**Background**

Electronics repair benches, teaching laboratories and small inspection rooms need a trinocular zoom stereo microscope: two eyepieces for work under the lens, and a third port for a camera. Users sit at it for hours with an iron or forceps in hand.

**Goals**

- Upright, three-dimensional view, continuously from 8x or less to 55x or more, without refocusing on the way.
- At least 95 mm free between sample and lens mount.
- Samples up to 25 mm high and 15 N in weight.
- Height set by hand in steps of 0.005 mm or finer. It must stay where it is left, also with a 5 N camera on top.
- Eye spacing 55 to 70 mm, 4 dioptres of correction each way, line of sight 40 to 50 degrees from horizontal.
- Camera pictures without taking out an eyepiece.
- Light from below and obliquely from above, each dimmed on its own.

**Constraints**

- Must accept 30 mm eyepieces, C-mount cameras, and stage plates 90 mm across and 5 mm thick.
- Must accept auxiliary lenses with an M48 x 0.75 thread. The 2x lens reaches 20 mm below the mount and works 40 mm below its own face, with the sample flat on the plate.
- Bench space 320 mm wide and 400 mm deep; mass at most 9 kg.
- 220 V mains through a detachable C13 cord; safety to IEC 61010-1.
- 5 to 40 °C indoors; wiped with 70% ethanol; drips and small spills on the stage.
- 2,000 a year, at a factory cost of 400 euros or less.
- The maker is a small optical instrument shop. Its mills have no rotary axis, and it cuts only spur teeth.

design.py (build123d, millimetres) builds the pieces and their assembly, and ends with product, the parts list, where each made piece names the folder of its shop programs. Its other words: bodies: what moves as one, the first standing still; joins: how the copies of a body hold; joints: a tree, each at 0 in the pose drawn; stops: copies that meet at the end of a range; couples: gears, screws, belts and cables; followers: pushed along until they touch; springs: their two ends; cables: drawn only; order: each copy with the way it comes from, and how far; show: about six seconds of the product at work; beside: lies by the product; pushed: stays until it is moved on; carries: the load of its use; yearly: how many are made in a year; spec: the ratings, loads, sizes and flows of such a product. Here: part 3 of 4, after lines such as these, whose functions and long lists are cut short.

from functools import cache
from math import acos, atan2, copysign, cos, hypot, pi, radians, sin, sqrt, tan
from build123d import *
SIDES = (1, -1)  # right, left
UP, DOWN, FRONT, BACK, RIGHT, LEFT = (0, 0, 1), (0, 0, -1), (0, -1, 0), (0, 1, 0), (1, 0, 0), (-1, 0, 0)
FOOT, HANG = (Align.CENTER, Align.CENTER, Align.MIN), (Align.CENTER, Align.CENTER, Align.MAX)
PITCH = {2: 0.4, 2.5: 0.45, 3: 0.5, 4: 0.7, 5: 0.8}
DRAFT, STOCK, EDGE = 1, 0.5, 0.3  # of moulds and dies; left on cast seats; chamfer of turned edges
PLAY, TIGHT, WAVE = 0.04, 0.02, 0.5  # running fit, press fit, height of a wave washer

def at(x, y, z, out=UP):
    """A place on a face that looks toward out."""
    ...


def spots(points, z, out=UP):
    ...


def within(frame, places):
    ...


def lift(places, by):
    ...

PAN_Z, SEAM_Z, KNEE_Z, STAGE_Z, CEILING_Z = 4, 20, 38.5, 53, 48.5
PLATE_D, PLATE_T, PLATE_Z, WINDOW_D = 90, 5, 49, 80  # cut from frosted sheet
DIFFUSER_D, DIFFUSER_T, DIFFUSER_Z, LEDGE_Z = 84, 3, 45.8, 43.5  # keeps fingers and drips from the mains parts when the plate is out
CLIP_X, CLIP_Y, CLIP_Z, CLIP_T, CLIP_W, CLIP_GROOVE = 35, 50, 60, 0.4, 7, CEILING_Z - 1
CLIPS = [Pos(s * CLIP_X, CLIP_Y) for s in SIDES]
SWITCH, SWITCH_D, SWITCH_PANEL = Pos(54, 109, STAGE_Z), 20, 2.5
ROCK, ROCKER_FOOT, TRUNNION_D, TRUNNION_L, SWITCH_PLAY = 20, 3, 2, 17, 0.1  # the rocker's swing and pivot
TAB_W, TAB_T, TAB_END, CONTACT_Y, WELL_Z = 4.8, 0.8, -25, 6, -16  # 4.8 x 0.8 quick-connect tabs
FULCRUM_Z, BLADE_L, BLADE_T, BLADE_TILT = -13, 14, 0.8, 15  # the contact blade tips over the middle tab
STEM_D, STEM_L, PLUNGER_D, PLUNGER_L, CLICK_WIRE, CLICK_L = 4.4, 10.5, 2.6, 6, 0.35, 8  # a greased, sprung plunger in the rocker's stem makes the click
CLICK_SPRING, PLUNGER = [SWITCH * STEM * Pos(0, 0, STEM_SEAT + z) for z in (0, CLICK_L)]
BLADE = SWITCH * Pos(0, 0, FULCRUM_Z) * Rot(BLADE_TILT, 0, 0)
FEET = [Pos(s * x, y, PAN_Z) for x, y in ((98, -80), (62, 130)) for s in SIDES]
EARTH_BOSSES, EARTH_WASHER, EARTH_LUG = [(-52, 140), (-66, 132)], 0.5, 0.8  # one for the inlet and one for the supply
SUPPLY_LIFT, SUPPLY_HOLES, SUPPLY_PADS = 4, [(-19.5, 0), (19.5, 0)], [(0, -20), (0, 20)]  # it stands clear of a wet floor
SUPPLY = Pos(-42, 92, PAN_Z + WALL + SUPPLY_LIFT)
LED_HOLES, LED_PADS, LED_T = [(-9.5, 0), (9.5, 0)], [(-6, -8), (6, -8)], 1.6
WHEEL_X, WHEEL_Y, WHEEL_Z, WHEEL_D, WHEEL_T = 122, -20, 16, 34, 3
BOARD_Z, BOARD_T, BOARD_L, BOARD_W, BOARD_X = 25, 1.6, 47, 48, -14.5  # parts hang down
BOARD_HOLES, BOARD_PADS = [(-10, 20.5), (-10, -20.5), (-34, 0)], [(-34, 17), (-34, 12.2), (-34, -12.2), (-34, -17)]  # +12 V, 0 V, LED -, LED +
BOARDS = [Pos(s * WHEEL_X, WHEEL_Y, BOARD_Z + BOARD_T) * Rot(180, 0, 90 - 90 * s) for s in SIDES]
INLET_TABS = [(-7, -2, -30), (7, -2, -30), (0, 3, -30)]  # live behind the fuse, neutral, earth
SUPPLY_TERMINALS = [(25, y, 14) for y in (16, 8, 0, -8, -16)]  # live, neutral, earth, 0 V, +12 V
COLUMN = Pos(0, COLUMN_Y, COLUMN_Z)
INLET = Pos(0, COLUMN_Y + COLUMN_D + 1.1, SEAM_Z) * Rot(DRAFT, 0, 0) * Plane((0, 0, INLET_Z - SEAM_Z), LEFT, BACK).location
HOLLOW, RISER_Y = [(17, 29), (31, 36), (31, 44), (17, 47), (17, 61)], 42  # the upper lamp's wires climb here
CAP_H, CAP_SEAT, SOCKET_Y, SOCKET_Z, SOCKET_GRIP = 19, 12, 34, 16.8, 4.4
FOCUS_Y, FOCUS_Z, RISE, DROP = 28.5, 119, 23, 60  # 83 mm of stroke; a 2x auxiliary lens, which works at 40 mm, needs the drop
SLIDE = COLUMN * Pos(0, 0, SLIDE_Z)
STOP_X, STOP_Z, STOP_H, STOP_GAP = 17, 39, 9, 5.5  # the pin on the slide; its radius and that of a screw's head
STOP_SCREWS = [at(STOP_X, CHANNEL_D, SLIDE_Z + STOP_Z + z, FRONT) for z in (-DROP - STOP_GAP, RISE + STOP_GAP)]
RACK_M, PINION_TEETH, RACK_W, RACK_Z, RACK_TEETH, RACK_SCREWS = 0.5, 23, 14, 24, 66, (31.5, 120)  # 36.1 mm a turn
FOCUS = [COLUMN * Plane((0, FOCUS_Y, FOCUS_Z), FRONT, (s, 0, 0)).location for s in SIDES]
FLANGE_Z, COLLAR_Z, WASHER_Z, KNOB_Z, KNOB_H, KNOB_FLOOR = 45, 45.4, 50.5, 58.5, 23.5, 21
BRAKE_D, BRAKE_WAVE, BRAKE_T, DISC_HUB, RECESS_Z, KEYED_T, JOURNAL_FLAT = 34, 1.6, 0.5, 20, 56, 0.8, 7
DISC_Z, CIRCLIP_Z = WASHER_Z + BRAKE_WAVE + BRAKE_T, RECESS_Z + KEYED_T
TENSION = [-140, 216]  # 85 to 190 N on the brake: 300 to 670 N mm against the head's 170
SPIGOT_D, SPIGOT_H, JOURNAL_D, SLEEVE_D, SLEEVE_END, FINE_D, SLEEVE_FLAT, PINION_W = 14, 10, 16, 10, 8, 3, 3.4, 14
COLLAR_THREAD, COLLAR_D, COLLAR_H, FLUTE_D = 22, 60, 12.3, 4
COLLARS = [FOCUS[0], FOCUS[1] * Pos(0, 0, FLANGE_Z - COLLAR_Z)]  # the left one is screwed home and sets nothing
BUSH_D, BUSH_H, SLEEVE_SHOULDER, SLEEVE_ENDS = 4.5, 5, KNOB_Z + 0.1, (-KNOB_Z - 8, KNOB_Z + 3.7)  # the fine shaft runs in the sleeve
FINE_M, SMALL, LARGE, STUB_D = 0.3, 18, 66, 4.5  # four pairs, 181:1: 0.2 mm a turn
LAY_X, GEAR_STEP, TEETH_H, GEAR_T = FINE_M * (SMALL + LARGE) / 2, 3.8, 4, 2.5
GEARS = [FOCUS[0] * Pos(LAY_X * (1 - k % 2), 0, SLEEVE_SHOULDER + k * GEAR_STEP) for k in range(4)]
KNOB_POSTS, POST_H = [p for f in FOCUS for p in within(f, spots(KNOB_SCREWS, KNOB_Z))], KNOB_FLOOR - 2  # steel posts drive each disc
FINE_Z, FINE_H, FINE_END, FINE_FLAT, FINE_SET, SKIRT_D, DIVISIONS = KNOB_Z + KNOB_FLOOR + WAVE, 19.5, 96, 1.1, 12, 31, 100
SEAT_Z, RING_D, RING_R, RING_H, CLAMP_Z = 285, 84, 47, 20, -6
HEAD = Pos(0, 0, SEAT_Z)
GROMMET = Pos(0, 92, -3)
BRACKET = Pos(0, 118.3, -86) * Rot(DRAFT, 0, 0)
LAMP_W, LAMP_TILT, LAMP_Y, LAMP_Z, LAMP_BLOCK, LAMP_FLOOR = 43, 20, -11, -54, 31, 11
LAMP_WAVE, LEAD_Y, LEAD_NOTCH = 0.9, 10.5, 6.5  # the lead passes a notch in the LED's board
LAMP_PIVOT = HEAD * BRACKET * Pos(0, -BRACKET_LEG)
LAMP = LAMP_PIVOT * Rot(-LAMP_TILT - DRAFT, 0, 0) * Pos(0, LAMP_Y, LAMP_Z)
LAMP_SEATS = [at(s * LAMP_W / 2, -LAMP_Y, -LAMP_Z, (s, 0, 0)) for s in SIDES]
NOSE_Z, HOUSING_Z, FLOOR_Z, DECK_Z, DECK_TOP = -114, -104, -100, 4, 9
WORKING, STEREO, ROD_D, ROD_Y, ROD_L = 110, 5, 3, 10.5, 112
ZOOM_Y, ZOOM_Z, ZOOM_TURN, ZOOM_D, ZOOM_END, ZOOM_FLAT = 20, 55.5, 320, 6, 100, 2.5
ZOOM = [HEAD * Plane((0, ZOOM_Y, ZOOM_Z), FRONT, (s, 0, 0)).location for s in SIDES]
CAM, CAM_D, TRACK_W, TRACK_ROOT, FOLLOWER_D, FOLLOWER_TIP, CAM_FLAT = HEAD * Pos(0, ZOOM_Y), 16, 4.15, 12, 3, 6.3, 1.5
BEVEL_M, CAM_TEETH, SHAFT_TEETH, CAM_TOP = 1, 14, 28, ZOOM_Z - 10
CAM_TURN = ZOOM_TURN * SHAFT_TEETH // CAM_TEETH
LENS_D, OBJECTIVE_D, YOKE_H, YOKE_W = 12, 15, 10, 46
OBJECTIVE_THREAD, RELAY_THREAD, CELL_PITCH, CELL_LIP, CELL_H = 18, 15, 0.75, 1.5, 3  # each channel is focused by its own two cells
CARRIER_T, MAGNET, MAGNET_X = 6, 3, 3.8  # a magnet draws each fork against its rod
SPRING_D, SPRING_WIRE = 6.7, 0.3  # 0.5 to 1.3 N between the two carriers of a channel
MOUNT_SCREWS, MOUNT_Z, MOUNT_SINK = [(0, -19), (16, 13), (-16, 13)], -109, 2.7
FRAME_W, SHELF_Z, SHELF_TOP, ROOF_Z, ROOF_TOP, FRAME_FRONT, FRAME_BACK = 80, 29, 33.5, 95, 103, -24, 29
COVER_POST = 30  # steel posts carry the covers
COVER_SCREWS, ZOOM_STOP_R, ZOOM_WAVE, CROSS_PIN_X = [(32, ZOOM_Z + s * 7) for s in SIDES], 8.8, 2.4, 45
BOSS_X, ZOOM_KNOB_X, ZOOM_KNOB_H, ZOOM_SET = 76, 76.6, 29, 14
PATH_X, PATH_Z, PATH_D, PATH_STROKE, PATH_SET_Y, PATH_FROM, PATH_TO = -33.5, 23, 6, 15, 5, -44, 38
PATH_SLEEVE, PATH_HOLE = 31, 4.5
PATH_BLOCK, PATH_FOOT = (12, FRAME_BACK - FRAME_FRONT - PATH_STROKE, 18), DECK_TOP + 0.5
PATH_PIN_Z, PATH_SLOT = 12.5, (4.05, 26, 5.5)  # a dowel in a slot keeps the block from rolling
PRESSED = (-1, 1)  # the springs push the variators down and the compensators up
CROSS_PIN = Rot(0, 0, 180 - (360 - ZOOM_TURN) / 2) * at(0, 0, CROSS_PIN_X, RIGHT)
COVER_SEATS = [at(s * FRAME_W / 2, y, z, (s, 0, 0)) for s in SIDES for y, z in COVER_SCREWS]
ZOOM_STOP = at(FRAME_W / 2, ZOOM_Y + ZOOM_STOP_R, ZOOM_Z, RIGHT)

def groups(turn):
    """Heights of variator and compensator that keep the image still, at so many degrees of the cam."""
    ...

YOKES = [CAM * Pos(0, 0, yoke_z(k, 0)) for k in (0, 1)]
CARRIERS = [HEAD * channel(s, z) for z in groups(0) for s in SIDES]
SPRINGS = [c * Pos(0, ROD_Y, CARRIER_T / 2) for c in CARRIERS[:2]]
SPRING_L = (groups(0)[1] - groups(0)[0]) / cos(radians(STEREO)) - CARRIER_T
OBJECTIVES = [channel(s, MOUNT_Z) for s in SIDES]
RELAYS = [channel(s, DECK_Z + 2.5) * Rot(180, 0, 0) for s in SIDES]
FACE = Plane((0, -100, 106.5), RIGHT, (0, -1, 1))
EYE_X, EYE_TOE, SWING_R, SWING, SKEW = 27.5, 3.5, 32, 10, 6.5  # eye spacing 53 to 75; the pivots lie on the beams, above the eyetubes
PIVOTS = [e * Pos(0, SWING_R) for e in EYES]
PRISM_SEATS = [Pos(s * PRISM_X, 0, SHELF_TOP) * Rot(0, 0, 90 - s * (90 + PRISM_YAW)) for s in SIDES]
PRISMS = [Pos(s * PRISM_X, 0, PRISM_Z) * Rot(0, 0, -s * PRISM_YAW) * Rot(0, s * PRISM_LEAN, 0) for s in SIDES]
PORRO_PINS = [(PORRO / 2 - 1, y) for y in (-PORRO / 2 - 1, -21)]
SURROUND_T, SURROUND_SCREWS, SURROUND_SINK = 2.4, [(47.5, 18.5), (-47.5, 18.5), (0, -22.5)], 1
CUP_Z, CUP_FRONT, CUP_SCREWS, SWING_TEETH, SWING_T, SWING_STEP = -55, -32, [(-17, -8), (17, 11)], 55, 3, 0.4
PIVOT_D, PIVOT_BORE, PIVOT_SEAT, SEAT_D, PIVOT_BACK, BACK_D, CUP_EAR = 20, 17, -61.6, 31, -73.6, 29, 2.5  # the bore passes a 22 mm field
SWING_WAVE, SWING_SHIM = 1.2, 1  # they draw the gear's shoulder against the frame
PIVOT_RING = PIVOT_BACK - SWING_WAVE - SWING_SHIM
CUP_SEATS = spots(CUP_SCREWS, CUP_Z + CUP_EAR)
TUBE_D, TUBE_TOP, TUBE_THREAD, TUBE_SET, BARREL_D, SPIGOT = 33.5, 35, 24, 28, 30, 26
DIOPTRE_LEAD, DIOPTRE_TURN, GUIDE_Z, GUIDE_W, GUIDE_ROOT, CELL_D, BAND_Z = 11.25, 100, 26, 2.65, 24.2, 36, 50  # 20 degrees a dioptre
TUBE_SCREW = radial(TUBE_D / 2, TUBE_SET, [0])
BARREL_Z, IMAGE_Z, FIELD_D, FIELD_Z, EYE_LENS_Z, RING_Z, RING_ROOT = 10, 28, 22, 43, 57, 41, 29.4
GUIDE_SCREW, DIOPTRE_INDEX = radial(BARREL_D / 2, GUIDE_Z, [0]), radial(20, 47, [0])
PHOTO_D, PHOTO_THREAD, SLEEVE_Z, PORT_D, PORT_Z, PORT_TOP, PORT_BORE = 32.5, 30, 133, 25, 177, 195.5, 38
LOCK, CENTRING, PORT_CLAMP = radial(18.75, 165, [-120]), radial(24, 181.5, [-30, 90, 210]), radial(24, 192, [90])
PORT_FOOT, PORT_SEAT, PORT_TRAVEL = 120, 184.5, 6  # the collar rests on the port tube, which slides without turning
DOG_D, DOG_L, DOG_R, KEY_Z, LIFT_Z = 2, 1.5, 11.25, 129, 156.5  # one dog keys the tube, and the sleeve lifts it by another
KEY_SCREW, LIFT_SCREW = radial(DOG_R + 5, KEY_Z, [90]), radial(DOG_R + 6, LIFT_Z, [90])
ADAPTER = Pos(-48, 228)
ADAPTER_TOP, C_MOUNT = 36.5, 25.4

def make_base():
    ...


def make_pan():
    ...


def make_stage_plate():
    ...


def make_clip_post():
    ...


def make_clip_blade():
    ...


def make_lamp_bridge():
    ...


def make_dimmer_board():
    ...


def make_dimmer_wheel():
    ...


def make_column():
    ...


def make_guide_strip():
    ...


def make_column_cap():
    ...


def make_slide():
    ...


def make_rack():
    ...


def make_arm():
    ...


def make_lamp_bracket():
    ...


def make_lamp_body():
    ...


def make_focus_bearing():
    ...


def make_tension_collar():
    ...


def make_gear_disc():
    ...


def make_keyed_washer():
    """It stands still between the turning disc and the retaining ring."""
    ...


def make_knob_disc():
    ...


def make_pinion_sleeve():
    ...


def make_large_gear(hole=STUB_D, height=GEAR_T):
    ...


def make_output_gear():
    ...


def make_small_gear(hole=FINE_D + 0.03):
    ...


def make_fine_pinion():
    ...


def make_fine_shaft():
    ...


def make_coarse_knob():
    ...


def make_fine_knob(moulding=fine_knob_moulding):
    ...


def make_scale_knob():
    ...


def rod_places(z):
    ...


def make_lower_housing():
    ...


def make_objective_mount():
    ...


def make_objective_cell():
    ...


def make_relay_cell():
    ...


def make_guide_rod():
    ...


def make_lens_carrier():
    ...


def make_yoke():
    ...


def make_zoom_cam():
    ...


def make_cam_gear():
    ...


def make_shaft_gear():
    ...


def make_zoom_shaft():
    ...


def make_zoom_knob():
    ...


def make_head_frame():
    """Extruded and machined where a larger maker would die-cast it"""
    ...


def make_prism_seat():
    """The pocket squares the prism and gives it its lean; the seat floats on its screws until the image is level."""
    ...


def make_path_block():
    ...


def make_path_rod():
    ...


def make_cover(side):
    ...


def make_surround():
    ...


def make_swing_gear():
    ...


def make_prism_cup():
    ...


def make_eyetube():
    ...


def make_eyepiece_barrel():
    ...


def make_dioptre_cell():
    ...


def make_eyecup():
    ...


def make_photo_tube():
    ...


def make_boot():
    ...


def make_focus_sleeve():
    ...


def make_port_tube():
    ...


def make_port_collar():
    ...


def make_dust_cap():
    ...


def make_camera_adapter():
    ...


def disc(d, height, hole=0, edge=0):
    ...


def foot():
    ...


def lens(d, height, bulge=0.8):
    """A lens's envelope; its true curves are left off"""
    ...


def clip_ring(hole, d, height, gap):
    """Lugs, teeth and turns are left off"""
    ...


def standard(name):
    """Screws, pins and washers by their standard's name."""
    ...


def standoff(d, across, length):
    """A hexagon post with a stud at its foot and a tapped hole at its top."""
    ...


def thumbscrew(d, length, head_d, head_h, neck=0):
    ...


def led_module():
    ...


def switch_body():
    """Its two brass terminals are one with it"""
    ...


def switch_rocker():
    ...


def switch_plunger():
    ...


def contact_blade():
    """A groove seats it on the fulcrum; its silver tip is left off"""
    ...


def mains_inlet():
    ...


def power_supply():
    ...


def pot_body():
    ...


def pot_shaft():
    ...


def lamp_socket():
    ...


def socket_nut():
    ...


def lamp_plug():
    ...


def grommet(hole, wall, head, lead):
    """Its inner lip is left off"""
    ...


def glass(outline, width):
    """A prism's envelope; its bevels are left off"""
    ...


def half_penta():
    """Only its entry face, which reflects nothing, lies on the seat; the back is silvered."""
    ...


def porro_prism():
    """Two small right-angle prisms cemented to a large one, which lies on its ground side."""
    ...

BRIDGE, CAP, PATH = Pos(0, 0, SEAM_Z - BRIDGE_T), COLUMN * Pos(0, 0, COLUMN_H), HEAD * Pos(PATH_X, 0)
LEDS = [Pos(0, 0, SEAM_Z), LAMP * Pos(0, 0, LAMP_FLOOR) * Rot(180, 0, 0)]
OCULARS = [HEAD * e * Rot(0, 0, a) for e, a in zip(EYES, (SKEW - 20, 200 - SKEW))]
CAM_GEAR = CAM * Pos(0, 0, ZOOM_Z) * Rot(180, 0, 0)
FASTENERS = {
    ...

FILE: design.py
    "Cross pin": ("ISO8734 2x14 hardened dowel pin", [ZOOM[0] * CROSS_PIN * Pos(0, 0, -4.5)]),
    "Zoom stop": ("ISO2338 4x14", [HEAD * ZOOM_STOP * Pos(0, 0, -7)]),
    "Zoom screw": ("ISO4026 M2.5x12", [z * at(ZOOM_FLAT + 12, 0, ZOOM_KNOB_X + ZOOM_SET, RIGHT) for z in ZOOM]),
    "Path screw": ("ISO4026 M3x3", [PATH * at((PLAY - PATH_D) / 2 - 3, PATH_SET_Y, PATH_Z, LEFT)]),
    "Path pin": ("ISO2338 4x30", [PATH * at(0, 5, PATH_PIN_Z, BACK)]),
    "Prism pin": ("ISO2338 2x6", [p for pivot in PIVOTS for p in within(HEAD * pivot, spots(PORRO_PINS, CUP_Z - SWING_T))]),
    "Cup washer": ("ISO7089 M2.5", [HEAD * p * seat for p in PIVOTS for seat in CUP_SEATS]),
    "Cup screw": ("ISO4762 M2.5x6", lift([HEAD * p * seat for p in PIVOTS for seat in CUP_SEATS], 0.5)),
    "Cover washer": ("ISO7089 M3", lift(within(HEAD, COVER_SEATS), BOSS_X - FRAME_W / 2)),
    "Cover screw": ("ISO4762 M3x12", lift(within(HEAD, COVER_SEATS), BOSS_X - FRAME_W / 2 + 0.5)),
    "Surround screw": ("TAPPING 2.2x6.5", within(HEAD * FACE.location, spots(SURROUND_SCREWS, SURROUND_T - SURROUND_SINK))),
    "Tube screw": ("ISO4026 M2x2", lift([o * TUBE_SCREW[0] for o in OCULARS], 2 - (TUBE_D - BARREL_D + PLAY) / 2)),
    "Guide screw": ("ISO4026 M2.5x2.5", lift([o * Rot(0, 0, 90) * GUIDE_SCREW[0] for o in OCULARS], -0.3)),
    "Lock screw": ("ISO4026 M3x6", lift(within(HEAD, LOCK), -0.27)),
    "Key screw": ("ISO4028 M3x5 dog point", within(HEAD, KEY_SCREW)),
    "Lift screw": ("ISO4028 M3x6 dog point", within(HEAD, LIFT_SCREW)),
    "Centring screw": ("ISO4026 M3x6", lift(within(HEAD, CENTRING), -0.28)),
}


def fasteners(name):
    kind, places = FASTENERS[name]
    return [p * standard(kind) for p in places]


def copies(part, places):
    return [p * part for p in places]


EYEPIECES = [o * Rot(0, 0, 90) for o in OCULARS]
HALF_TOOTH = Rot(0, 0, 180 / SMALL)

if __name__ == "__main__":
    assembly = Compound(children=[
        Location() * make_base(),  # Base-1
        Location() * make_pan(),  # Pan-1
        *copies(foot(), FEET),  # Foot
        Pos(0, 0, PLATE_Z) * make_stage_plate(),  # Stage plate-1
        Pos(0, 0, DIFFUSER_Z) * disc(DIFFUSER_D, DIFFUSER_T),  # Diffuser-1
        *copies(make_clip_post(), CLIPS),  # Clip post
        *copies(make_clip_blade(), lift(CLIPS, CLIP_Z)),  # Clip blade
        *copies(thumbscrew(3, 4, 9, 2.6, 4.6), lift(CLIPS, CLIP_Z + CLIP_T)),  # Clip screw
        *copies(clip_ring(3.2, 7, 0.6, 2.4), lift(CLIPS, CLIP_GROOVE + 0.05)),  # Clip ring
        BRIDGE * make_lamp_bridge(),  # Lamp bridge-1
        LEDS[0] * led_module(),  # Lower LED-1
        SWITCH * switch_body(),  # Switch-1
        SWITCH * switch_rocker(),  # Rocker-1
        CLICK_SPRING * disc(PLUNGER_D, CLICK_L, PLUNGER_D - 2 * CLICK_WIRE),  # Plunger spring-1
        PLUNGER * switch_plunger(),  # Plunger-1
        BLADE * contact_blade(),  # Contact blade-1
        INLET * mains_inlet(),  # Mains inlet-1
        *copies(disc(8, EARTH_WASHER, 4.3), spots(EARTH_BOSSES, SEAM_Z, DOWN)),  # Earth washer
        *copies(disc(8, EARTH_LUG, 4.3), spots(EARTH_BOSSES, SEAM_Z - EARTH_WASHER, DOWN)),  # Earth lug
        SUPPLY * power_supply(),  # Power supply-1
        *copies(make_dimmer_board(), BOARDS),  # Dimmer board
        *copies(pot_body(), lift(BOARDS, BOARD_T)),  # Potentiometer
        *copies(pot_shaft(), lift(BOARDS, BOARD_T)),  # Potentiometer shaft
        *copies(make_dimmer_wheel(), lift(BOARDS, BOARD_T + BOARD_Z - WHEEL_Z - WHEEL_T / 2)),  # Dimmer wheel
        COLUMN * Pos(0, RISER_Y) * grommet(10, 5, 14, 5),  # Base grommet-1
        COLUMN * make_column(),  # Column-1
        COLUMN * make_guide_strip(),  # Guide strip-1
        *copies(disc(7, STOP_H, 4.2), within(COLUMN, STOP_SCREWS)),  # Stop spacer
        CAP * make_column_cap(),  # Column cap-1
        CAP * Pos(0, SOCKET_Y, SOCKET_Z) * lamp_socket(),  # Lamp socket-1
        CAP * Pos(0, SOCKET_Y, SOCKET_Z - SOCKET_GRIP - 4) * socket_nut(),  # Socket nut-1
        CAP * Pos(0, SOCKET_Y, SOCKET_Z) * lamp_plug(),  # Lamp plug-1
        SLIDE * make_slide(),  # Slide-1
        SLIDE * make_rack(),  # Rack-1
        HEAD * make_arm(),  # Arm-1
        HEAD * at(0, 1 - RING_D / 2 - 14, CLAMP_Z, FRONT) * thumbscrew(4, 14, 8, 8),  # Head clamp-1
        HEAD * GROMMET * grommet(8, 5, 14, 3),  # Grommet-1
        HEAD * BRACKET * make_lamp_bracket(),  # Lamp bracket-1
        LAMP * make_lamp_body(),  # Lamp body-1
        LAMP * Pos(0, LEAD_Y, LAMP_FLOOR + 3.5) * grommet(4.5, 3.4, 7, 3),  # Lamp grommet-1
        LEDS[1] * led_module(),  # Upper LED-1
        LAMP * at(0, 0, 3, DOWN) * lens(29, 3, 6),  # Lamp lens-1
        *copies(make_focus_bearing(), FOCUS),  # Focus bearing
        *copies(make_tension_collar(), COLLARS),  # Tension collar
        FOCUS[0] * make_gear_disc(),  # Gear disc-1
        FOCUS[1] * make_knob_disc(),  # Knob disc-1
        FOCUS[0] * Pos(0, 0, WASHER_Z) * disc(BRAKE_D, BRAKE_WAVE, 24.4),  # Tension washer-1

        FOCUS[0] * Pos(0, 0, DISC_Z - BRAKE_T) * disc(BRAKE_D, BRAKE_T, DISC_HUB + 0.2),  # Brake washer-1
        FOCUS[0] * Pos(0, 0, RECESS_Z) * make_keyed_washer(),  # Keyed washer-1
        FOCUS[0] * Pos(0, 0, CIRCLIP_Z) * clip_ring(15.2, 18.5, 1, 2),  # Circlip-1
        *copies(standoff(2.5, 4.5, POST_H), KNOB_POSTS),  # Knob post
        FOCUS[0] * make_pinion_sleeve(),  # Pinion sleeve-1
        *copies(disc(BUSH_D + TIGHT, BUSH_H, FINE_D + 0.05), [FOCUS[0] * Pos(0, 0, z) for z in (SLEEVE_ENDS[0], SLEEVE_ENDS[1] - BUSH_H)]),  # Fine bush
        FOCUS[0] * Pos(0, 0, SLEEVE_SHOULDER) * make_output_gear(),  # Output gear-1
        *copies(make_small_gear(), [g * HALF_TOOTH for g in GEARS[:3]]),  # Small gear
        *copies(make_large_gear(), lift(GEARS[:3], TEETH_H)),  # Large gear
        GEARS[3] * HALF_TOOTH * make_fine_pinion(),  # Fine pinion-1
        FOCUS[0] * make_fine_shaft(),  # Fine shaft-1
        *copies(make_coarse_knob(), lift(FOCUS, KNOB_Z)),  # Coarse knob
        FOCUS[0] * Pos(0, 0, FINE_Z) * make_fine_knob(),  # Fine knob-1
        FOCUS[1] * Pos(0, 0, FINE_Z) * make_scale_knob(),  # Scale knob-1
        HEAD * make_lower_housing(),  # Lower housing-1
        HEAD * make_objective_mount(),  # Objective mount-1
        *copies(make_objective_cell(), within(HEAD, OBJECTIVES)),  # Objective cell
        *copies(lens(OBJECTIVE_D, 2.8, 0.8), within(HEAD, OBJECTIVES)),  # Objective
        *copies(make_guide_rod(), within(HEAD, rod_places(HOUSING_Z + 0.15))),  # Guide rod
        *copies(make_lens_carrier(), CARRIERS),  # Lens carrier
        *copies(lens(LENS_D, 3), lift(CARRIERS[:2], -1.5)),  # Variator
        *copies(lens(LENS_D, 3.5), lift(CARRIERS[2:], -1.5)),  # Compensator
        *copies(disc(MAGNET, MAGNET, edge=0.15), [c * Pos(MAGNET_X, -ROD_Y) for c in CARRIERS]),  # Magnet
        *copies(disc(SPRING_D, SPRING_L, SPRING_D - 2 * SPRING_WIRE), SPRINGS),  # Zoom spring
        *copies(make_yoke(), YOKES),  # Yoke
        CAM * make_zoom_cam(),  # Zoom cam-1
        CAM_GEAR * make_cam_gear(),  # Cam gear-1
        ZOOM[0] * make_shaft_gear(),  # Shaft gear-1
        ZOOM[0] * make_zoom_shaft(),  # Zoom shaft-1
        *copies(make_zoom_knob(), lift(ZOOM, ZOOM_KNOB_X)),  # Zoom knob
        HEAD * make_head_frame(),  # Head frame-1
        *copies(make_relay_cell(), within(HEAD, RELAYS)),  # Relay cell
        *copies(lens(LENS_D, 2, 0.3), within(HEAD, RELAYS)),  # Relay lens
        *copies(make_prism_seat(), within(HEAD, PRISM_SEATS)),  # Prism seat
        *copies(half_penta(), within(HEAD, PRISMS)),  # Inclining prism
        HEAD * Pos(0, 0, DECK_TOP) * Rot(0, 0, -90) * glass([(-7, 0), (7, 0), (7, 14.5), (-7, 0.5)], 14),  # Camera prism-1
        HEAD * Pos(0, 0, SHELF_TOP) * disc(16, 2),  # Camera lens-1
        PATH * make_path_block(),  # Path block-1
        PATH * Pos(PATH_BLOCK[0] / 2 + 7, -PATH_STROKE, PATH_FOOT) * glass([(-7, 0), (7, 0), (7, 14), (-7, 14)], 14),  # Deflector-1
        PATH * Pos(2, -5, PATH_FOOT + PATH_BLOCK[2]) * Box(4, 14, 2.2, align=FOOT),  # Friction pad-1
        PATH * at(0, PATH_TO, PATH_Z, BACK) * make_path_rod(),  # Path rod-1
        PATH * at(0, PATH_TO, PATH_Z, BACK) * disc(4, PATH_SLEEVE, 3.1),  # Path sleeve-1
        PATH * at(0, PATH_TO + PATH_SLEEVE, PATH_Z, BACK) * thumbscrew(3, 40, 7, 9),  # Path knob-1
        *copies(standoff(3, 5.5, COVER_POST), within(HEAD, COVER_SEATS)),  # Cover post
        HEAD * make_cover(1),  # Right cover-1
        HEAD * make_cover(-1),  # Left cover-1
        HEAD * FACE.location * make_surround(),  # Surround-1
        *copies(make_swing_gear(), within(HEAD, PIVOTS)),  # Swing gear
        *copies(clip_ring(19.3, 22.6, 0.5, 2), lift(within(HEAD, PIVOTS), PIVOT_RING - 0.5)),  # Pivot ring
        *copies(porro_prism(), lift(within(HEAD, PIVOTS), CUP_Z)),  # Porro prism
        *copies(make_prism_cup(), within(HEAD, PIVOTS)),  # Prism cup
        *copies(make_eyetube(), OCULARS),  # Eyetube
        *copies(make_eyepiece_barrel(), EYEPIECES),  # Eyepiece barrel
        *copies(lens(25, 3.5, 1.5), lift(EYEPIECES, FIELD_Z)),  # Field lens
        *copies(make_dioptre_cell(), EYEPIECES),  # Dioptre cell
        *copies(disc(33, 1.5, RING_ROOT), lift(EYEPIECES, RING_Z + 0.05)),  # Drag ring
        *copies(lens(27, 4, 1.5), lift(EYEPIECES, EYE_LENS_Z)),  # Eye lens
        *copies(make_eyecup(), EYEPIECES),  # Eyecup
        HEAD * make_photo_tube(),
        HEAD * Pos(0, 0, ROOF_TOP) * make_boot(),  # Boot-1
        HEAD * make_focus_sleeve(),  # Focus sleeve-1
        HEAD * make_port_tube(),  # Port tube-1
        HEAD * make_port_collar(),  # Port collar-1
        HEAD * Pos(0, 0, PORT_TOP) * make_dust_cap(),  # Dust cap-1
        HEAD * PORT_CLAMP[0] * Pos(0, 0, 3.86) * thumbscrew(3, 9, 5.5, 9),  # Port clamp-1
        ADAPTER * make_camera_adapter(),  # Camera adapter-1
        *fasteners("Column bolt"),  # Column bolt
        *fasteners("Pan screw"),  # Pan screw
        *fasteners("Bridge screw"),  # Bridge screw
        *fasteners("Earth screw"),  # Earth screw
        *fasteners("LED screw"),  # LED screw
        *fasteners("Inlet screw"),  # Inlet screw
        *fasteners("Supply screw"),  # Supply screw
        *fasteners("Board screw"),  # Board screw
        *fasteners("Strip screw"),  # Strip screw
        *fasteners("Stop screw"),  # Stop screw
        *fasteners("Cap screw"),  # Cap screw
        *fasteners("Rack screw"),  # Rack screw
        *fasteners("Arm screw"),  # Arm screw
        *fasteners("Stop pin"),  # Stop pin
        *fasteners("Bracket screw"),  # Bracket screw
        *copies(disc(11.5, LAMP_WAVE, 4.3), within(LAMP, LAMP_SEATS)),  # Lamp washer
        *fasteners("Lamp screw"),  # Lamp screw
        *fasteners("Bearing screw"),  # Bearing screw
        *fasteners("Bearing lock"),  # Bearing lock
        *fasteners("Collar lock"),  # Collar lock
        *fasteners("Lay pin"),  # Lay pin
        *fasteners("Hub screw"),  # Hub screw
        *fasteners("Knob screw"),  # Knob screw
        *copies(disc(7, WAVE, 3.2), lift(FOCUS, FINE_Z - WAVE)),  # Fine washer
        *fasteners("Fine screw"),  # Fine screw
        *fasteners("Follower"),  # Follower
        *fasteners("Frame screw"),  # Frame screw
        *fasteners("Frame dowel"),  # Frame dowel
        *fasteners("Seat screw"),  # Seat screw
        *fasteners("Mount screw"),  # Mount screw
        *fasteners("Gear pin"),  # Gear pin
        ZOOM[0] * Pos(0, 0, FRAME_W / 2) * disc(12, ZOOM_WAVE, 6.4),  # Zoom washer-1
        *fasteners("Thrust washer"),  # Thrust washer
        *fasteners("Cross pin"),  # Cross pin
        *fasteners("Zoom stop"),  # Zoom stop
        *fasteners("Zoom screw"),  # Zoom screw
        *fasteners("Path screw"),  # Path screw
        *fasteners("Path pin"),  # Path pin
        *copies(disc(27, SWING_WAVE, 20.4), lift(within(HEAD, PIVOTS), PIVOT_BACK - SWING_WAVE)),  # Swing washer
        *copies(disc(28, SWING_SHIM, PIVOT_D + 0.05), lift(within(HEAD, PIVOTS), PIVOT_RING)),  # Swing shim
        *fasteners("Prism pin"),  # Prism pin
        *fasteners("Cup washer"),  # Cup washer
        *fasteners("Cover washer"),  # Cover washer
        *fasteners("Cup screw"),  # Cup screw
        *fasteners("Cover screw"),  # Cover screw
        *fasteners("Surround screw"),  # Surround screw
        *fasteners("Tube screw"),  # Tube screw
        *fasteners("Guide screw"),  # Guide screw
        *fasteners("Lock screw"),  # Lock screw
        *fasteners("Key screw"),  # Key screw
        *fasteners("Lift screw"),  # Lift screw
        *fasteners("Centring screw"),  # Centring screw
    ])


# ======== The product

WHITE, VIOLET, BLACK, ANODISED = "#e4dee8 paint", "#a79fd8 plastic", "black plastic", "#1c1c1e anodised aluminium"
ALU, EXTRUDED, CAST, BRASS, STEEL = "aluminium 6061-T6", "aluminium 6063-T6", "aluminium A380", "brass C360", "stainless steel 303"
# Gears, dovetail, journals and cam run in grease.
TOUGH = "alloy steel 42CrMo4"  # bar as sold, quenched and tempered
MADE = {  # copies, material, finish
    "Base": (1, CAST, WHITE), "Pan": (1, "ABS V0", BLACK), "Stage plate": (1, "soda-lime glass", "#dcecea frosted"), "Clip post": (2, BRASS, "chrome"),
    "Clip blade": (2, "stainless spring steel 301", "stainless steel"), "Lamp bridge": (1, "aluminium 5052-H32", "aluminium"),
    "Dimmer board": (2, "FR4", "green"), "Dimmer wheel": (2, "ABS", BLACK), "Column": (1, EXTRUDED, WHITE), "Guide strip": (1, EXTRUDED, WHITE),
    "Column cap": (1, "ABS", BLACK), "Slide": (1, EXTRUDED, WHITE), "Rack": (1, BRASS, "brass"), "Arm": (1, CAST, WHITE),
    "Lamp bracket": (1, "steel DC01", "black paint"), "Lamp body": (1, CAST, "black paint"), "Focus bearing": (2, ALU, ANODISED),
    "Tension collar": (2, ALU, ANODISED), "Gear disc": (1, BRASS, "brass"), "Knob disc": (1, BRASS, "brass"), "Pinion sleeve": (1, STEEL, "stainless steel"),
    "Output gear": (1, TOUGH, "steel"), "Small gear": (3, TOUGH, "steel"), "Large gear": (3, BRASS, "brass"), "Fine pinion": (1, BRASS, "brass"),
    "Fine shaft": (1, STEEL, "stainless steel"), "Coarse knob": (2, "ABS", BLACK), "Fine knob": (1, "ABS", BLACK), "Scale knob": (1, "ABS", BLACK),
    "Lower housing": (1, CAST, "black paint"), "Objective mount": (1, ALU, ANODISED), "Guide rod": (4, "stainless steel 420", "stainless steel"),
    "Lens carrier": (4, "zinc", "black paint"), "Yoke": (2, "zinc", "zinc"),
    "Zoom cam": (1, BRASS, "brass"), "Cam gear": (1, "acetal (POM)", "white plastic"),
    "Shaft gear": (1, "PA6", "white plastic"), "Zoom shaft": (1, STEEL, "stainless steel"), "Zoom knob": (2, "ABS", BLACK), "Head frame": (1, EXTRUDED, ANODISED),
    "Prism seat": (2, "zinc", "black paint"), "Path block": (1, ALU, ANODISED), "Path rod": (1, STEEL, "stainless steel"), "Right cover": (1, "ABS", VIOLET), "Left cover": (1, "ABS", VIOLET),
    "Surround": (1, "ABS", BLACK), "Swing gear": (2, BRASS, "brass"), "Prism cup": (2, "zinc", "black paint"), "Eyetube": (2, ALU, ANODISED),
    "Eyepiece barrel": (2, ALU, ANODISED), "Dioptre cell": (2, ALU, ANODISED), "Eyecup": (2, "rubber EPDM", "black rubber"), "Photo tube": (1, ALU, ANODISED),
    "Boot": (1, "rubber EPDM", "black rubber"), "Focus sleeve": (1, ALU, ANODISED), "Port tube": (1, ALU, ANODISED), "Port collar": (1, ALU, ANODISED),
    "Dust cap": (1, "PP", BLACK), "Camera adapter": (1, ALU, ANODISED), "Keyed washer": (1, "stainless steel 304", "stainless steel"),
    "Objective cell": (2, ALU, ANODISED), "Relay cell": (2, ALU, ANODISED),
}
ROCKER_SWITCH = "sealed round rocker switch 250 V 6 A IP65, with plunger spring 0.35 x 2.6, free 11, 3.6 N at 8"  # bought as one unit
BOUGHT = {  # copies, what it is, material, finish
    "Foot": (4, "FOOT 20x4", "rubber", "black rubber"), "Clip screw": (2, "knurled thumb screw M3x4", "brass", "chrome"), "Clip ring": (2, "DIN6799 3.2", "steel", "blackened steel"),
    "Lower LED": (1, "LED module 9.6 V 0.5 A 5 W with lens", "aluminium", "white"), "Upper LED": (1, "LED module 10.5 V 0.3 A 3 W with lens", "aluminium", "white"),
    "Switch": (1, ROCKER_SWITCH, "PA6", BLACK), "Rocker": (1, ROCKER_SWITCH, "PA6", BLACK), "Contact blade": (1, ROCKER_SWITCH, "brass", "brass"),
    "Plunger": (1, ROCKER_SWITCH, "PA6", "white plastic"), "Plunger spring": (1, ROCKER_SWITCH, "spring steel", "steel"),
    "Mains inlet": (1, "IEC C14 inlet with 5x20 fuse T 0.5 A", "PA6", BLACK), "Earth lug": (2, "ring terminal M4", "brass", "tin"),
    "Power supply": (1, "enclosed power supply 220 V to 12 V 15 W", "aluminium", "aluminium"),
    "Potentiometer": (2, "rotary potentiometer 9 mm 10k", "PA6", BLACK), "Potentiometer shaft": (2, "rotary potentiometer 9 mm 10k", "PA6", BLACK),
    "Lamp socket": (1, "JACK 5.5x2.1", "brass", BLACK), "Socket nut": (1, "ISO4035 M8x1", "steel", "zinc steel"), "Lamp plug": (1, "angled barrel plug 5.5x2.1", "PVC", BLACK),
    "Head clamp": (1, "knurled thumb screw M4x14", "steel", "chrome"), "Grommet": (1, "cable grommet for an 8 mm hole", "rubber", "black rubber"),
    "Lamp lens": (1, "frosted condenser lens 29 mm", "glass", "#e8e8ee frosted"), "Circlip": (1, "spiral retaining ring 16 x 1, without lugs", "spring steel", "blackened steel"),
    "Pivot ring": (2, "light spiral retaining ring 20 x 0.5", "spring steel", "blackened steel"),
    "Objective": (2, "achromat 15 mm, f 42.8", "glass", "clear"), "Variator": (2, "achromat 12 mm, f -18", "glass", "clear"),
    "Compensator": (2, "achromat 12 mm, f 45", "glass", "clear"), "Relay lens": (2, "achromat 12 mm, f -85.8", "glass", "clear"),
    "Inclining prism": (2, "45 degree half-penta prism 14 x 16, silvered", "glass", "clear"), "Porro prism": (2, "Porro II prism 17 mm, BaK4, 32 mm offset", "glass", "clear"),
    "Camera prism": (1, "right-angle prism mirror 14 mm", "glass", "chrome"), "Deflector": (1, "mirror cube 14 mm, 95 degree deviation", "glass", "clear"),
    "Camera lens": (1, "plano-concave lens 16 mm, f -1500", "glass", "clear"), "Magnet": (4, "MAGNET 3x3", "neodymium", "nickel"),
    "Friction pad": (1, "self-adhesive foam pad 4 x 14 x 2.2", "foam", "black foam"), "Cover post": (4, "male-female hexagon standoff M3 x 30", "steel", "zinc steel"),
    "Path sleeve": (1, "plain spacer 4 x 3.1 x 31", "stainless steel", "stainless steel"), "Path knob": (1, "knurled thumb screw M3x40", "steel", "chrome"),
    "Field lens": (2, "achromat 25 mm, f 41.4", "glass", "clear"), "Eye lens": (2, "achromat 27 mm, f 41.4", "glass", "clear"),  # together f 25: 10x
    "Fine bush": (2, "plain bush 3 x 4.5 x 5", "sintered bronze", "bronze"),
    "Zoom spring": (2, "compression spring 0.3 x 6.7 x 125, 26 coils, 0.012 N/mm", "spring steel", "blackened steel"),
    "Fine washer": (2, "single-wave spring washer 3.2 x 7 x 0.12, free 0.95, 7 N at 0.5", "spring steel", "blackened steel"),  # slip before the fine gears are overloaded
    "Tension washer": (1, "wave spring washer 24.4 x 34 x 0.45, free 2.8, 125 N at 1.6", "spring steel", "blackened steel"),
    "Brake washer": (1, "nylon washer 20.2 x 34 x 0.5", "PA6", "white plastic"), "Knob post": (6, "male-female hexagon standoff M2.5 x 19", "steel", "zinc steel"),
    "Lamp washer": (2, "single-wave spring washer 4.3 x 11.5 x 0.5, free 1.2, 150 N at 0.9", "spring steel", "blackened steel"),
    "Zoom washer": (1, "multi-turn wave spring washer 6.4 x 12 x 0.25, free 4, 50 N at 2.4, 7 turns of 2.5 waves", "spring steel", "blackened steel"),
    "Swing washer": (2, "wave spring washer 20.4 x 27 x 0.3, free 2.5, 50 N at 1.2", "spring steel", "blackened steel"), "Swing shim": (2, "shim washer 20 x 28 x 1", "steel", "steel"),
    "Earth washer": (2, "toothed lock washer M4", "spring steel", "zinc steel"), "Diffuser": (1, "opal polycarbonate diffuser 84 x 3", "PC", "#f4f4f4 frosted"),
    "Lamp grommet": (1, "cable grommet for a 4.5 mm hole", "silicone", "black rubber"), "Base grommet": (1, "cable grommet for a 10 mm hole", "rubber", "black rubber"),
    "Stop spacer": (2, "plain spacer 7 x 4.2 x 9", "steel", "zinc steel"), "Drag ring": (2, "foam ring 29 x 33 x 1.5", "foam", "black foam"), "Port clamp": (1, "knurled thumb screw M3x9", "steel", "blackened steel"),
}


def spot(place, *point):
    return list((place * Pos(*point or (0, 0, 0))).position)


def thread(male, d, pitch, z0, z1, place=Location()):
    return {"male": male, "d": d, "pitch": pitch, "from": spot(place, 0, 0, z0), "to": spot(place, 0, 0, z1)}


THREADS = {
    "Focus bearing": [thread(True, COLLAR_THREAD, 1, FLANGE_Z + 1.5, WASHER_Z)], "Tension collar": [thread(False, COLLAR_THREAD, 1, COLLAR_Z, WASHER_Z)],
    "Objective mount": [thread(False, 48, 0.75, NOSE_Z, MOUNT_Z - 1.3), *[thread(False, OBJECTIVE_THREAD, CELL_PITCH, 0, HOUSING_Z - MOUNT_Z, p) for p in OBJECTIVES]],
    "Head frame": [thread(False, PHOTO_THREAD, 1, ROOF_Z, ROOF_TOP), *[thread(False, RELAY_THREAD, CELL_PITCH, -2.5, 2.5, p) for p in RELAYS]],
    "Objective cell": [thread(True, OBJECTIVE_THREAD, CELL_PITCH, -CELL_LIP, CELL_H)], "Relay cell": [thread(True, RELAY_THREAD, CELL_PITCH, -CELL_LIP, CELL_H)],
    "Prism cup": [thread(False, TUBE_THREAD, 0.75, CUP_FRONT - 4, CUP_FRONT, Pos(0, -SWING_R))], "Eyetube": [thread(True, TUBE_THREAD, 0.75, CUP_FRONT - 4.8, CUP_FRONT - 1.3)],
    "Photo tube": [thread(True, PHOTO_THREAD, 1, ROOF_Z, ROOF_TOP - 2), thread(True, PHOTO_THREAD, 1, SLEEVE_Z + 2, SLEEVE_Z + 16)],
    "Focus sleeve": [thread(False, PHOTO_THREAD, 1, SLEEVE_Z, SLEEVE_Z + 16)], "Camera adapter": [thread(True, C_MOUNT, 0.794, ADAPTER_TOP - 2.7, ADAPTER_TOP)],
    "Clip screw": [thread(True, 3, 0.5, 0, -4)], "Head clamp": [thread(True, 4, 0.7, 0, -14)], "Path knob": [thread(True, 3, 0.5, 0, -40)], "Port clamp": [thread(True, 3, 0.5, 0, -9)],
    "Collar lock": [thread(True, 3, 0.5, 0, -6)], "Key screw": [thread(True, 3, 0.5, 0, DOG_L - 5)], "Lift screw": [thread(True, 3, 0.5, 0, DOG_L - 6)],
    **{name: [thread(True, d, PITCH[d], 0, -2 * d), thread(False, d, PITCH[d], top, top - 7)] for name, d, top in (("Knob post", 2.5, POST_H), ("Cover post", 3, COVER_POST))},
    "Power supply": [thread(False, 3, 0.5, 0, 5, Pos(p)) for p in SUPPLY_HOLES],
}
PIECES = {**{name: {"folder": name.lower().replace(" ", "_"), "material": material, "finish": finish} for name, (_, material, finish) in MADE.items()},
          **{name: {"bought": what, "material": material, "finish": finish} for name, (_, what, material, finish) in BOUGHT.items()},
          **{name: {"bought": kind} for name, (kind, _) in FASTENERS.items()}}
for name, threads in THREADS.items():
    PIECES[name]["threads"] = threads
for name in ("Cross pin", "Collar lock", "Key screw", "Lift screw", "Surround screw"):
    PIECES[name].update(material="hardened steel", finish="blackened steel")
for name in ("Clip blade", "Circlip", "Pivot ring"):
    PIECES[name]["flexible"] = True
for name, grams in (("Power supply", 130), ("Mains inlet", 20), ("Switch", 5)):
    PIECES[name]["grams"] = grams
COUNTS = {**{name: row[0] for name, row in {**MADE, **BOUGHT}.items()}, **{name: len(places) for name, (_, places) in FASTENERS.items()}}


def named(text):
    """Copies from a list of names: "Yoke" is all yokes, "Yoke-2" one, "Knob screw-1-3" a run."""
    found = []
    for item in text.split(", "):
        name, *run = item.split("-")
        first, last = (int(run[0]), int(run[-1])) if run else (1, COUNTS[name])
        found += [f"{name}-{k}" for k in range(first, last + 1)]
    return found


def axis(place, by=1):
    return list(place.z_axis.direction * by)


def put(text, way=UP, travel=40, **more):
    """A step of assembly; way is a direction, a place whose axis is meant, or a path."""
    way = axis(way) if isinstance(way, Location) else way
    return {"put": [text] if text[0] == "@" else named(text), **({"path": way} if isinstance(way[0], (tuple, list)) else {"from": way, "travel": travel}), **more}


def drive(text, travel=30):
    """Steps that put fasteners in along their own axes."""
    return [put(copy, FASTENERS[copy.split("-")[0]][1][int(copy.split("-")[1]) - 1], travel) for copy in named(text)]


def group(name, steps, way, travel=40):
    return [{"group": name, "steps": steps}, put("@" + name, way, travel)]


def cluster(k, way, travel):
    """A large gear is pressed on its small one at the bench."""
    return group(f"gear {k}", [put(f"Small gear-{k}"), put(f"Large gear-{k}", RIGHT)], way, travel)


def carrier(k, glass, travel):
    """A carrier gets its lens and magnet, and slides up its rods."""
    place = CARRIERS[k - 1]
    return group(f"lens {k}", [put(f"Lens carrier-{k}"), put(glass, place), put(f"Magnet-{k}", place)], axis(place, -1), travel)


def each(steps):
    """Steps for the right side (1) and then the left (2)."""
    return [step for k in (1, 2) for step in steps(k, (3 - 2 * k, 0, 0))]


def joins(how, *pairs):
    return [[a, b, how] for first, second in pairs for a, b in zip(named(first), named(second) * len(named(first)))]


def joint(name, kind, on, place, span=None, **more):
    return {"name": name, "type": kind, "on": on, "moves": name, "at": spot(place), "axis": axis(place), **({"range": span} if span else {}), **more}


def mesh(follower, driver, ratio, pair):
    return {"follows": follower, "drive": driver, "ratio": ratio, "between": named(pair)}


def act(name, joint, start, end, grip, place, by, curve, source="worked"):
    """What a hand does; by names springs, pairs that rub, or in plain words what else resists."""
    resists = [text if text[0].islower() else named(text) if ", " in text else named(text)[0] for text in by]
    return {"act": name, "joint": joint, "from": start, "to": end, "grip": named(grip)[0], "at": spot(place), "hold": "Base-1", "by": resists, "curve": curve, "source": source}


def wire(colour, *points, d=1.8):
    return {"d": d, "finish": colour + " plastic", "through": [p if isinstance(p[0], str) else ["stand", p] for p in points]}


def pad(board, k):
    return spot(BOARDS[board], *BOARD_PADS[k], 0)


FEED = radians(RACK_M * PINION_TEETH / 2)  # mm a degree
HAND = {1: "right", 2: "left"}
STROKES = [sorted([0, end - start - STOCK * way]) for start, end, way in zip(groups(0), groups(CAM_TURN), PRESSED)]
LAMP_RANGE, LAMP_AIM = [-75, 31], -12  # aimed, its axis meets the object
COIL = [["carriage", spot(HEAD, 4 * cos(k * pi / 2), 92 + 0.14 * k + 4 * sin(k * pi / 2), 3 + 0.8 * k)] for k in range(77)]  # it stretches as the head sinks
INLET_ENDS, SUPPLY_ENDS = [spot(INLET, *p) for p in INLET_TABS], [spot(SUPPLY, *p) for p in SUPPLY_TERMINALS]
SWITCH_ENDS, EARTH = [spot(SWITCH, 0, y, TAB_END) for y in (CONTACT_Y, 0)], [[x + 3.8, y, SEAM_Z - EARTH_WASHER - EARTH_LUG / 2] for x, y in EARTH_BOSSES]

product = {
    "name": "Trinocular zoom stereo microscope",
    "yearly": 2000,
    "pieces": PIECES,
    "bodies": {
        "stand": named("Base"),
        "plate": named("Stage plate"), "rocker": named("Rocker, Plunger spring"), "tension": named("Tension collar-1, Collar lock-1"), "clamp": named("Head clamp"),
        "plunger": named("Plunger"), "blade": named("Contact blade"),
        **{f"{HAND[k]} clip": named(f"Clip post-{k}, Clip blade-{k}, Clip screw-{k}, Clip ring-{k}") for k in HAND},
        **{f"{HAND[k]} dimmer": named(f"Potentiometer shaft-{k}, Dimmer wheel-{k}") for k in HAND},
        "coarse": named("Gear disc, Lay pin, Knob post-1-3, Coarse knob-1, Knob screw-1-3"),
        "pinion": named("Pinion sleeve, Fine bush, Output gear, Knob disc, Hub screw, Knob post-4-6, Coarse knob-2, Knob screw-4-6"),
        **{f"gear {k}": named(f"Small gear-{k}, Large gear-{k}") for k in (1, 2, 3)},
        "fine": named("Fine shaft, Fine pinion, Fine knob, Scale knob, Fine screw, Fine washer"),
        "carriage": named("Slide, Rack, Rack screw, Arm, Arm screw, Stop pin, Grommet, Lamp bracket, Bracket screw"),
        "lamp": named("Lamp body, Upper LED, LED screw-3-4, Lamp grommet, Lamp lens, Lamp screw, Lamp washer"),
        "head": named("Lower housing, Objective mount, Objective cell, Objective, Mount screw, Guide rod, Zoom spring, Head frame, Frame screw, Frame dowel, Relay cell, Relay lens, Prism seat, Seat screw, "
                      "Inclining prism, Camera prism, Camera lens, Path pin, Zoom stop, Zoom washer, Swing washer, Cover post, Right cover, Left cover, Cover washer, Cover screw, Surround, Surround screw, "
                      "Photo tube, Key screw, Boot"),
        "zoom": named("Zoom shaft, Shaft gear, Gear pin, Cross pin, Thrust washer, Zoom knob, Zoom screw"),
        "cam": named("Zoom cam, Cam gear"),
        **{f"yoke {k}": named(f"Yoke-{k}, Follower-{k}") for k in (1, 2)},
        **{f"carrier {k + 1}": [f"Lens carrier-{k + 1}", f"Magnet-{k + 1}", glass] for k, glass in enumerate(named("Variator, Compensator"))},
        "path": named("Path block, Deflector, Friction pad, Path rod, Path screw, Path sleeve, Path knob"),
        **{f"{HAND[k]} eye": named(f"Swing gear-{k}, Swing shim-{k}, Pivot ring-{k}, Porro prism-{k}, Prism cup-{k}, Prism pin-{2 * k - 1}-{2 * k}, Cup washer-{2 * k - 1}-{2 * k}, Cup screw-{2 * k - 1}-{2 * k}, "
                                   f"Eyetube-{k}, Tube screw-{k}, Eyepiece barrel-{k}, Guide screw-{k}") for k in HAND},
        **{f"{HAND[k]} dioptre": named(f"Dioptre cell-{k}, Drag ring-{k}, Field lens-{k}, Eye lens-{k}, Eyecup-{k}") for k in HAND},
        "camera": named("Focus sleeve, Lift screw"), "lock": named("Lock screw"), "port": named("Port tube, Port collar, Centring screw, Dust cap, Port clamp"),
    },  # eyepieces and dust cap come out, and the collar, cups and prism seats are centred, once their screws are slack; they have no joints
    "joins": [
        *joins("glue", ("Foot", "Pan"), ("Lamp lens", "Lamp body"), ("Objective", "Objective cell"), ("Relay lens", "Relay cell"), ("Variator, Compensator", "Lens carrier"), ("Magnet", "Lens carrier"),
               ("Guide rod", "Lower housing"), ("Camera prism, Camera lens", "Head frame"), ("Inclining prism", "Prism seat"), ("Deflector, Friction pad", "Path block"), ("Porro prism", "Swing gear"),
               ("Field lens", "Dioptre cell"), ("Eye lens", "Dioptre cell"), ("Diffuser", "Base")),
        *joins("glue", ("Lamp screw", "Lamp body"), ("Objective cell", "Objective mount"), ("Relay cell", "Head frame"), ("Output gear", "Pinion sleeve")),  # thread locker and retaining compound
        *joins("press", ("Dimmer wheel", "Potentiometer shaft"), ("Stop pin", "Slide"), ("Grommet", "Arm"), ("Lamp grommet", "Lamp body"), ("Base grommet", "Base"),
               ("Fine bush", "Pinion sleeve"), ("Gear pin", "Zoom shaft"), ("Lay pin", "Gear disc"),
               ("Large gear", "Small gear"), ("Fine pinion", "Fine shaft"), ("Follower", "Yoke"), ("Cross pin", "Zoom shaft"), ("Zoom stop, Path pin", "Head frame"),
               ("Frame dowel", "Lower housing"), ("Prism pin-1-2", "Swing gear-1"), ("Prism pin-3-4", "Swing gear-2"),
               ("Eyecup", "Dioptre cell"), ("Boot", "Photo tube"), ("Lamp plug", "Lamp socket")),  # the plug is held by the socket's contact spring
        *joins("snap", ("Switch", "Base")), *joins("solder", ("Potentiometer", "Dimmer board")),
    ],
    "joints": [
        joint("coarse", "hinge", "stand", FOCUS[0], [-RISE / FEED, DROP / FEED], holds_by=named("Brake washer, Gear disc")),
        joint("pinion", "hinge", "coarse", FOCUS[0]),  # it runs in the column's bearings; the left coarse knob on it turns the whole train too
        *[joint(f"gear {k + 1}", "hinge", "coarse", GEARS[k]) for k in range(3)],
        joint("fine", "hinge", "coarse", FOCUS[0], holds_by=named("Fine washer-1, Coarse knob-1")),
        joint("tension", "screw", "stand", FOCUS[0], TENSION, pitch=1, holds_by=named("Collar lock-1, Focus bearing-1")),
        joint("carriage", "slide", "stand", SLIDE, [-DROP, RISE]),  # the brake, as set, holds its 30 N two and a half times over
        joint("clamp", "screw", "carriage", HEAD * at(0, -RING_R, CLAMP_Z, FRONT), [0, 2700], pitch=PITCH[4], comes_out=True),
        joint("head", "hinge", "carriage", HEAD, after={"clamp": 360}, holds_by=named("Head clamp, Lower housing")),  # all round only while the head clears the column
        joint("lamp", "hinge", "carriage", LAMP_PIVOT * at(0, 0, 0, RIGHT), LAMP_RANGE, holds_by=named("Lamp washer-1, Lamp bracket")),
        joint("zoom", "hinge", "head", ZOOM[1], [0, ZOOM_TURN], holds_by=named("Zoom washer, Thrust washer")),
        joint("cam", "hinge", "head", CAM_GEAR, [0, CAM_TURN]),
        *[joint(f"yoke {k + 1}", "slide", "head", YOKES[k], STROKES[k]) for k in (0, 1)],
        *[joint(f"carrier {k + 1}", "slide", "head", CARRIERS[k] * Pos(0, ROD_Y), [z / cos(radians(STEREO)) for z in STROKES[k // 2]]) for k in range(4)],
        joint("path", "slide", "head", PATH * at(0, 0, PATH_Z, BACK), [0, PATH_STROKE], holds_by=named("Friction pad, Head frame")),
        *[joint(f"{HAND[k]} eye", "hinge", "head", HEAD * PIVOTS[k - 1], [-SWING, SWING], holds_by=named(f"Swing washer-{k}, Swing shim-{k}")) for k in HAND],
        *[joint(f"{HAND[k]} dioptre", "screw", f"{HAND[k]} eye", EYEPIECES[k - 1], [-DIOPTRE_TURN, DIOPTRE_TURN], pitch=DIOPTRE_LEAD,
                holds_by=named(f"Drag ring-{k}, Eyepiece barrel-{k}")) for k in HAND],
        joint("camera", "screw", "head", HEAD, [0, PORT_TRAVEL * 360], pitch=1, after={"lock": 180}, holds_by=named("Lock screw, Port tube")),
        joint("lock", "screw", "camera", HEAD * LOCK[0], [0, 4500], pitch=PITCH[3], comes_out=True),
        joint("port", "slide", "head", HEAD, [0, PORT_TRAVEL]),
        *[joint(f"{HAND[k]} clip", "hinge", "stand", CLIPS[k - 1], holds_by=named(f"Clip blade-{k}, Stage plate")) for k in HAND],
        joint("plate", "slide", "stand", Pos(0, 0, PLATE_Z), [0, 10], comes_out=True, after={"right clip": 70, "left clip": -70}),
        joint("rocker", "hinge", "stand", SWITCH * at(0, 0, 0, RIGHT), [0, ROCK], holds_by=named("Plunger, Contact blade")),
        joint("plunger", "slide", "rocker", PLUNGER, [-1.5, 0]),
        joint("blade", "hinge", "stand", BLADE * at(0, 0, 0, LEFT), [0, 2 * BLADE_TILT]),

        *[joint(f"{HAND[k]} dimmer", "hinge", "stand", BOARDS[k - 1], [-140, 140]) for k in HAND],
    ],
    "stops": [{"joint": name, "at": end, "between": named(pair)} for name, end, pair in (
        ("carriage", -DROP, "Stop pin, Stop screw-1"), ("carriage", RISE, "Stop pin, Stop screw-2"), ("zoom", 0, "Cross pin, Zoom stop"), ("zoom", ZOOM_TURN, "Cross pin, Zoom stop"),
        ("path", 0, "Path block, Head frame"), ("path", PATH_STROKE, "Path block, Head frame"), ("right eye", -SWING, "Eyetube-1, Surround"), ("right eye", SWING, "Eyetube-1, Surround"),
        ("camera", 0, "Focus sleeve, Photo tube"), ("camera", PORT_TRAVEL * 360, "Port tube, Key screw"),
        ("rocker", 0, "Rocker, Switch"), ("rocker", ROCK, "Rocker, Switch"), ("blade", 0, "Contact blade, Switch"), ("blade", 2 * BLADE_TILT, "Contact blade, Switch"))],
    "couples": [
        mesh("gear 3", "fine", -SMALL / LARGE, "Large gear-3, Fine pinion"), mesh("gear 2", "gear 3", -SMALL / LARGE, "Large gear-2, Small gear-3"),
        mesh("gear 1", "gear 2", -SMALL / LARGE, "Large gear-1, Small gear-2"), mesh("pinion", "gear 1", -SMALL / LARGE, "Output gear, Small gear-1"),
        mesh("cam", "zoom", SHAFT_TEETH / CAM_TEETH, "Cam gear, Shaft gear"), mesh("left eye", "right eye", -1, "Swing gear-2, Swing gear-1"),
    ],
    "followers": [{"joint": name, "between": named(pair), "pushed": True} for name, pair in (  # the rack is in mesh, and springs keep the zoom's pins on one flank
        ("carriage", "Rack, Pinion sleeve"), ("port", "Port tube, Lift screw"), *[(f"yoke {k}", f"Follower-{k}, Zoom cam") for k in (1, 2)],
        *[(f"carrier {k + 1}", f"Lens carrier-{k + 1}, Yoke-{k // 2 + 1}") for k in range(4)])]
    + [{"joint": name, "between": named(pair), "toward": 1} for name, pair in (("plunger", "Plunger, Contact blade"), ("blade", "Contact blade, Plunger"))],
    "springs": [
        {"copy": "Plunger spring-1", "from": ["rocker", spot(CLICK_SPRING)], "to": ["plunger", spot(PLUNGER)]},
        {"copy": "Tension washer-1", "from": ["tension", spot(FOCUS[0], 0, 0, WASHER_Z)], "to": ["stand", spot(FOCUS[0], 0, 0, WASHER_Z + BRAKE_WAVE)]},
        *[{"copy": f"Zoom spring-{k}", "from": [f"carrier {k}", spot(SPRINGS[k - 1])], "to": [f"carrier {k + 2}", spot(SPRINGS[k - 1], 0, 0, SPRING_L)]} for k in HAND],
    ],
    "cables": [
        wire("brown", INLET_ENDS[0], [25, 145, 24], SWITCH_ENDS[0]), wire("brown", SWITCH_ENDS[1], [20, 108, 28], SUPPLY_ENDS[0]),
        wire("blue", INLET_ENDS[1], [-5, 125, 32], SUPPLY_ENDS[1]), wire("green", INLET_ENDS[2], [-20, 143, 16], EARTH[0]), wire("green", EARTH[1], [-10, 126, 16], [-4, 100, 30], SUPPLY_ENDS[2]),
        *[wire(colour, SUPPLY_ENDS[4 - k], [0, 55 - 5 * k, 32], [side * 75, 18 - 5 * k, 34], pad(board, k)) for board, side in enumerate(SIDES) for k, colour in enumerate(("red", "black"))],
        *[wire(colour, pad(1, 2 + k), [-45, -14 - 4 * k, 32], spot(LEDS[0], LED_PADS[k][0], -14 - 4 * k, 6), spot(LEDS[0], *LED_PADS[k], LED_T)) for k, colour in enumerate(("black", "red"))],
        *[wire(colour, pad(0, 2 + k), [74, 20, 36], [20, 140, 42], *[spot(COLUMN, 3 * k - 1.5, RISER_Y, z) for z in (-11, 5, 270)], spot(CAP, 3 * k - 1.5, SOCKET_Y, SOCKET_Z - 13))
          for k, colour in enumerate(("black", "red"))],
        wire("black", ["lamp", spot(LEDS[1], *LED_PADS[1], LED_T)], ["lamp", spot(LEDS[1], 2, -LEAD_Y, LED_T + 2)], ["lamp", spot(LEDS[1], 0, -LEAD_Y, 0)],
             ["lamp", spot(LAMP, 0, LEAD_Y, 18)], ["lamp", spot(LAMP, 0, 8, 45)], ["carriage", spot(HEAD * GROMMET, 0, 0, -12)], ["carriage", spot(HEAD * GROMMET, 0, 0, 2)],
             *COIL, spot(CAP, 0, 2, 22), spot(CAP, 0, SOCKET_Y - 13, SOCKET_Z + 9.5), d=3),
    ],
    "order": [
        put("Base"), put("Diffuser"), put("Stage plate"), put("Clip post"), put("Clip ring", LEFT, 10), put("Clip blade"), put("Clip screw"), put("Switch, Rocker, Plunger spring, Plunger, Contact blade"),
        *group("lower lamp", [put("Lamp bridge"), put("Lower LED"), *drive("LED screw-1-2")], DOWN), *drive("Bridge screw"), put("Earth washer", DOWN), put("Earth lug", DOWN), *drive("Earth screw"),
        put("Base grommet"), put("Column"), *drive("Column bolt", 50), put("Mains inlet", INLET), *drive("Inlet screw"),
        *group("pan", [put("Pan"), put("Foot", DOWN), put("Power supply"), *drive("Supply screw"),
                       *each(lambda k, out: group(f"dimmer {k}", [put(f"Dimmer board-{k}"), put(f"Potentiometer-{k}, Potentiometer shaft-{k}", DOWN), put(f"Dimmer wheel-{k}", DOWN)],
                                                  [(-6 * out[0], 0, 0), (0, 0, 30)])), *drive("Board screw")], DOWN), *drive("Pan screw"),
        put("Stop spacer", FRONT), *drive("Stop screw"), put("Guide strip", FRONT), *drive("Strip screw"),
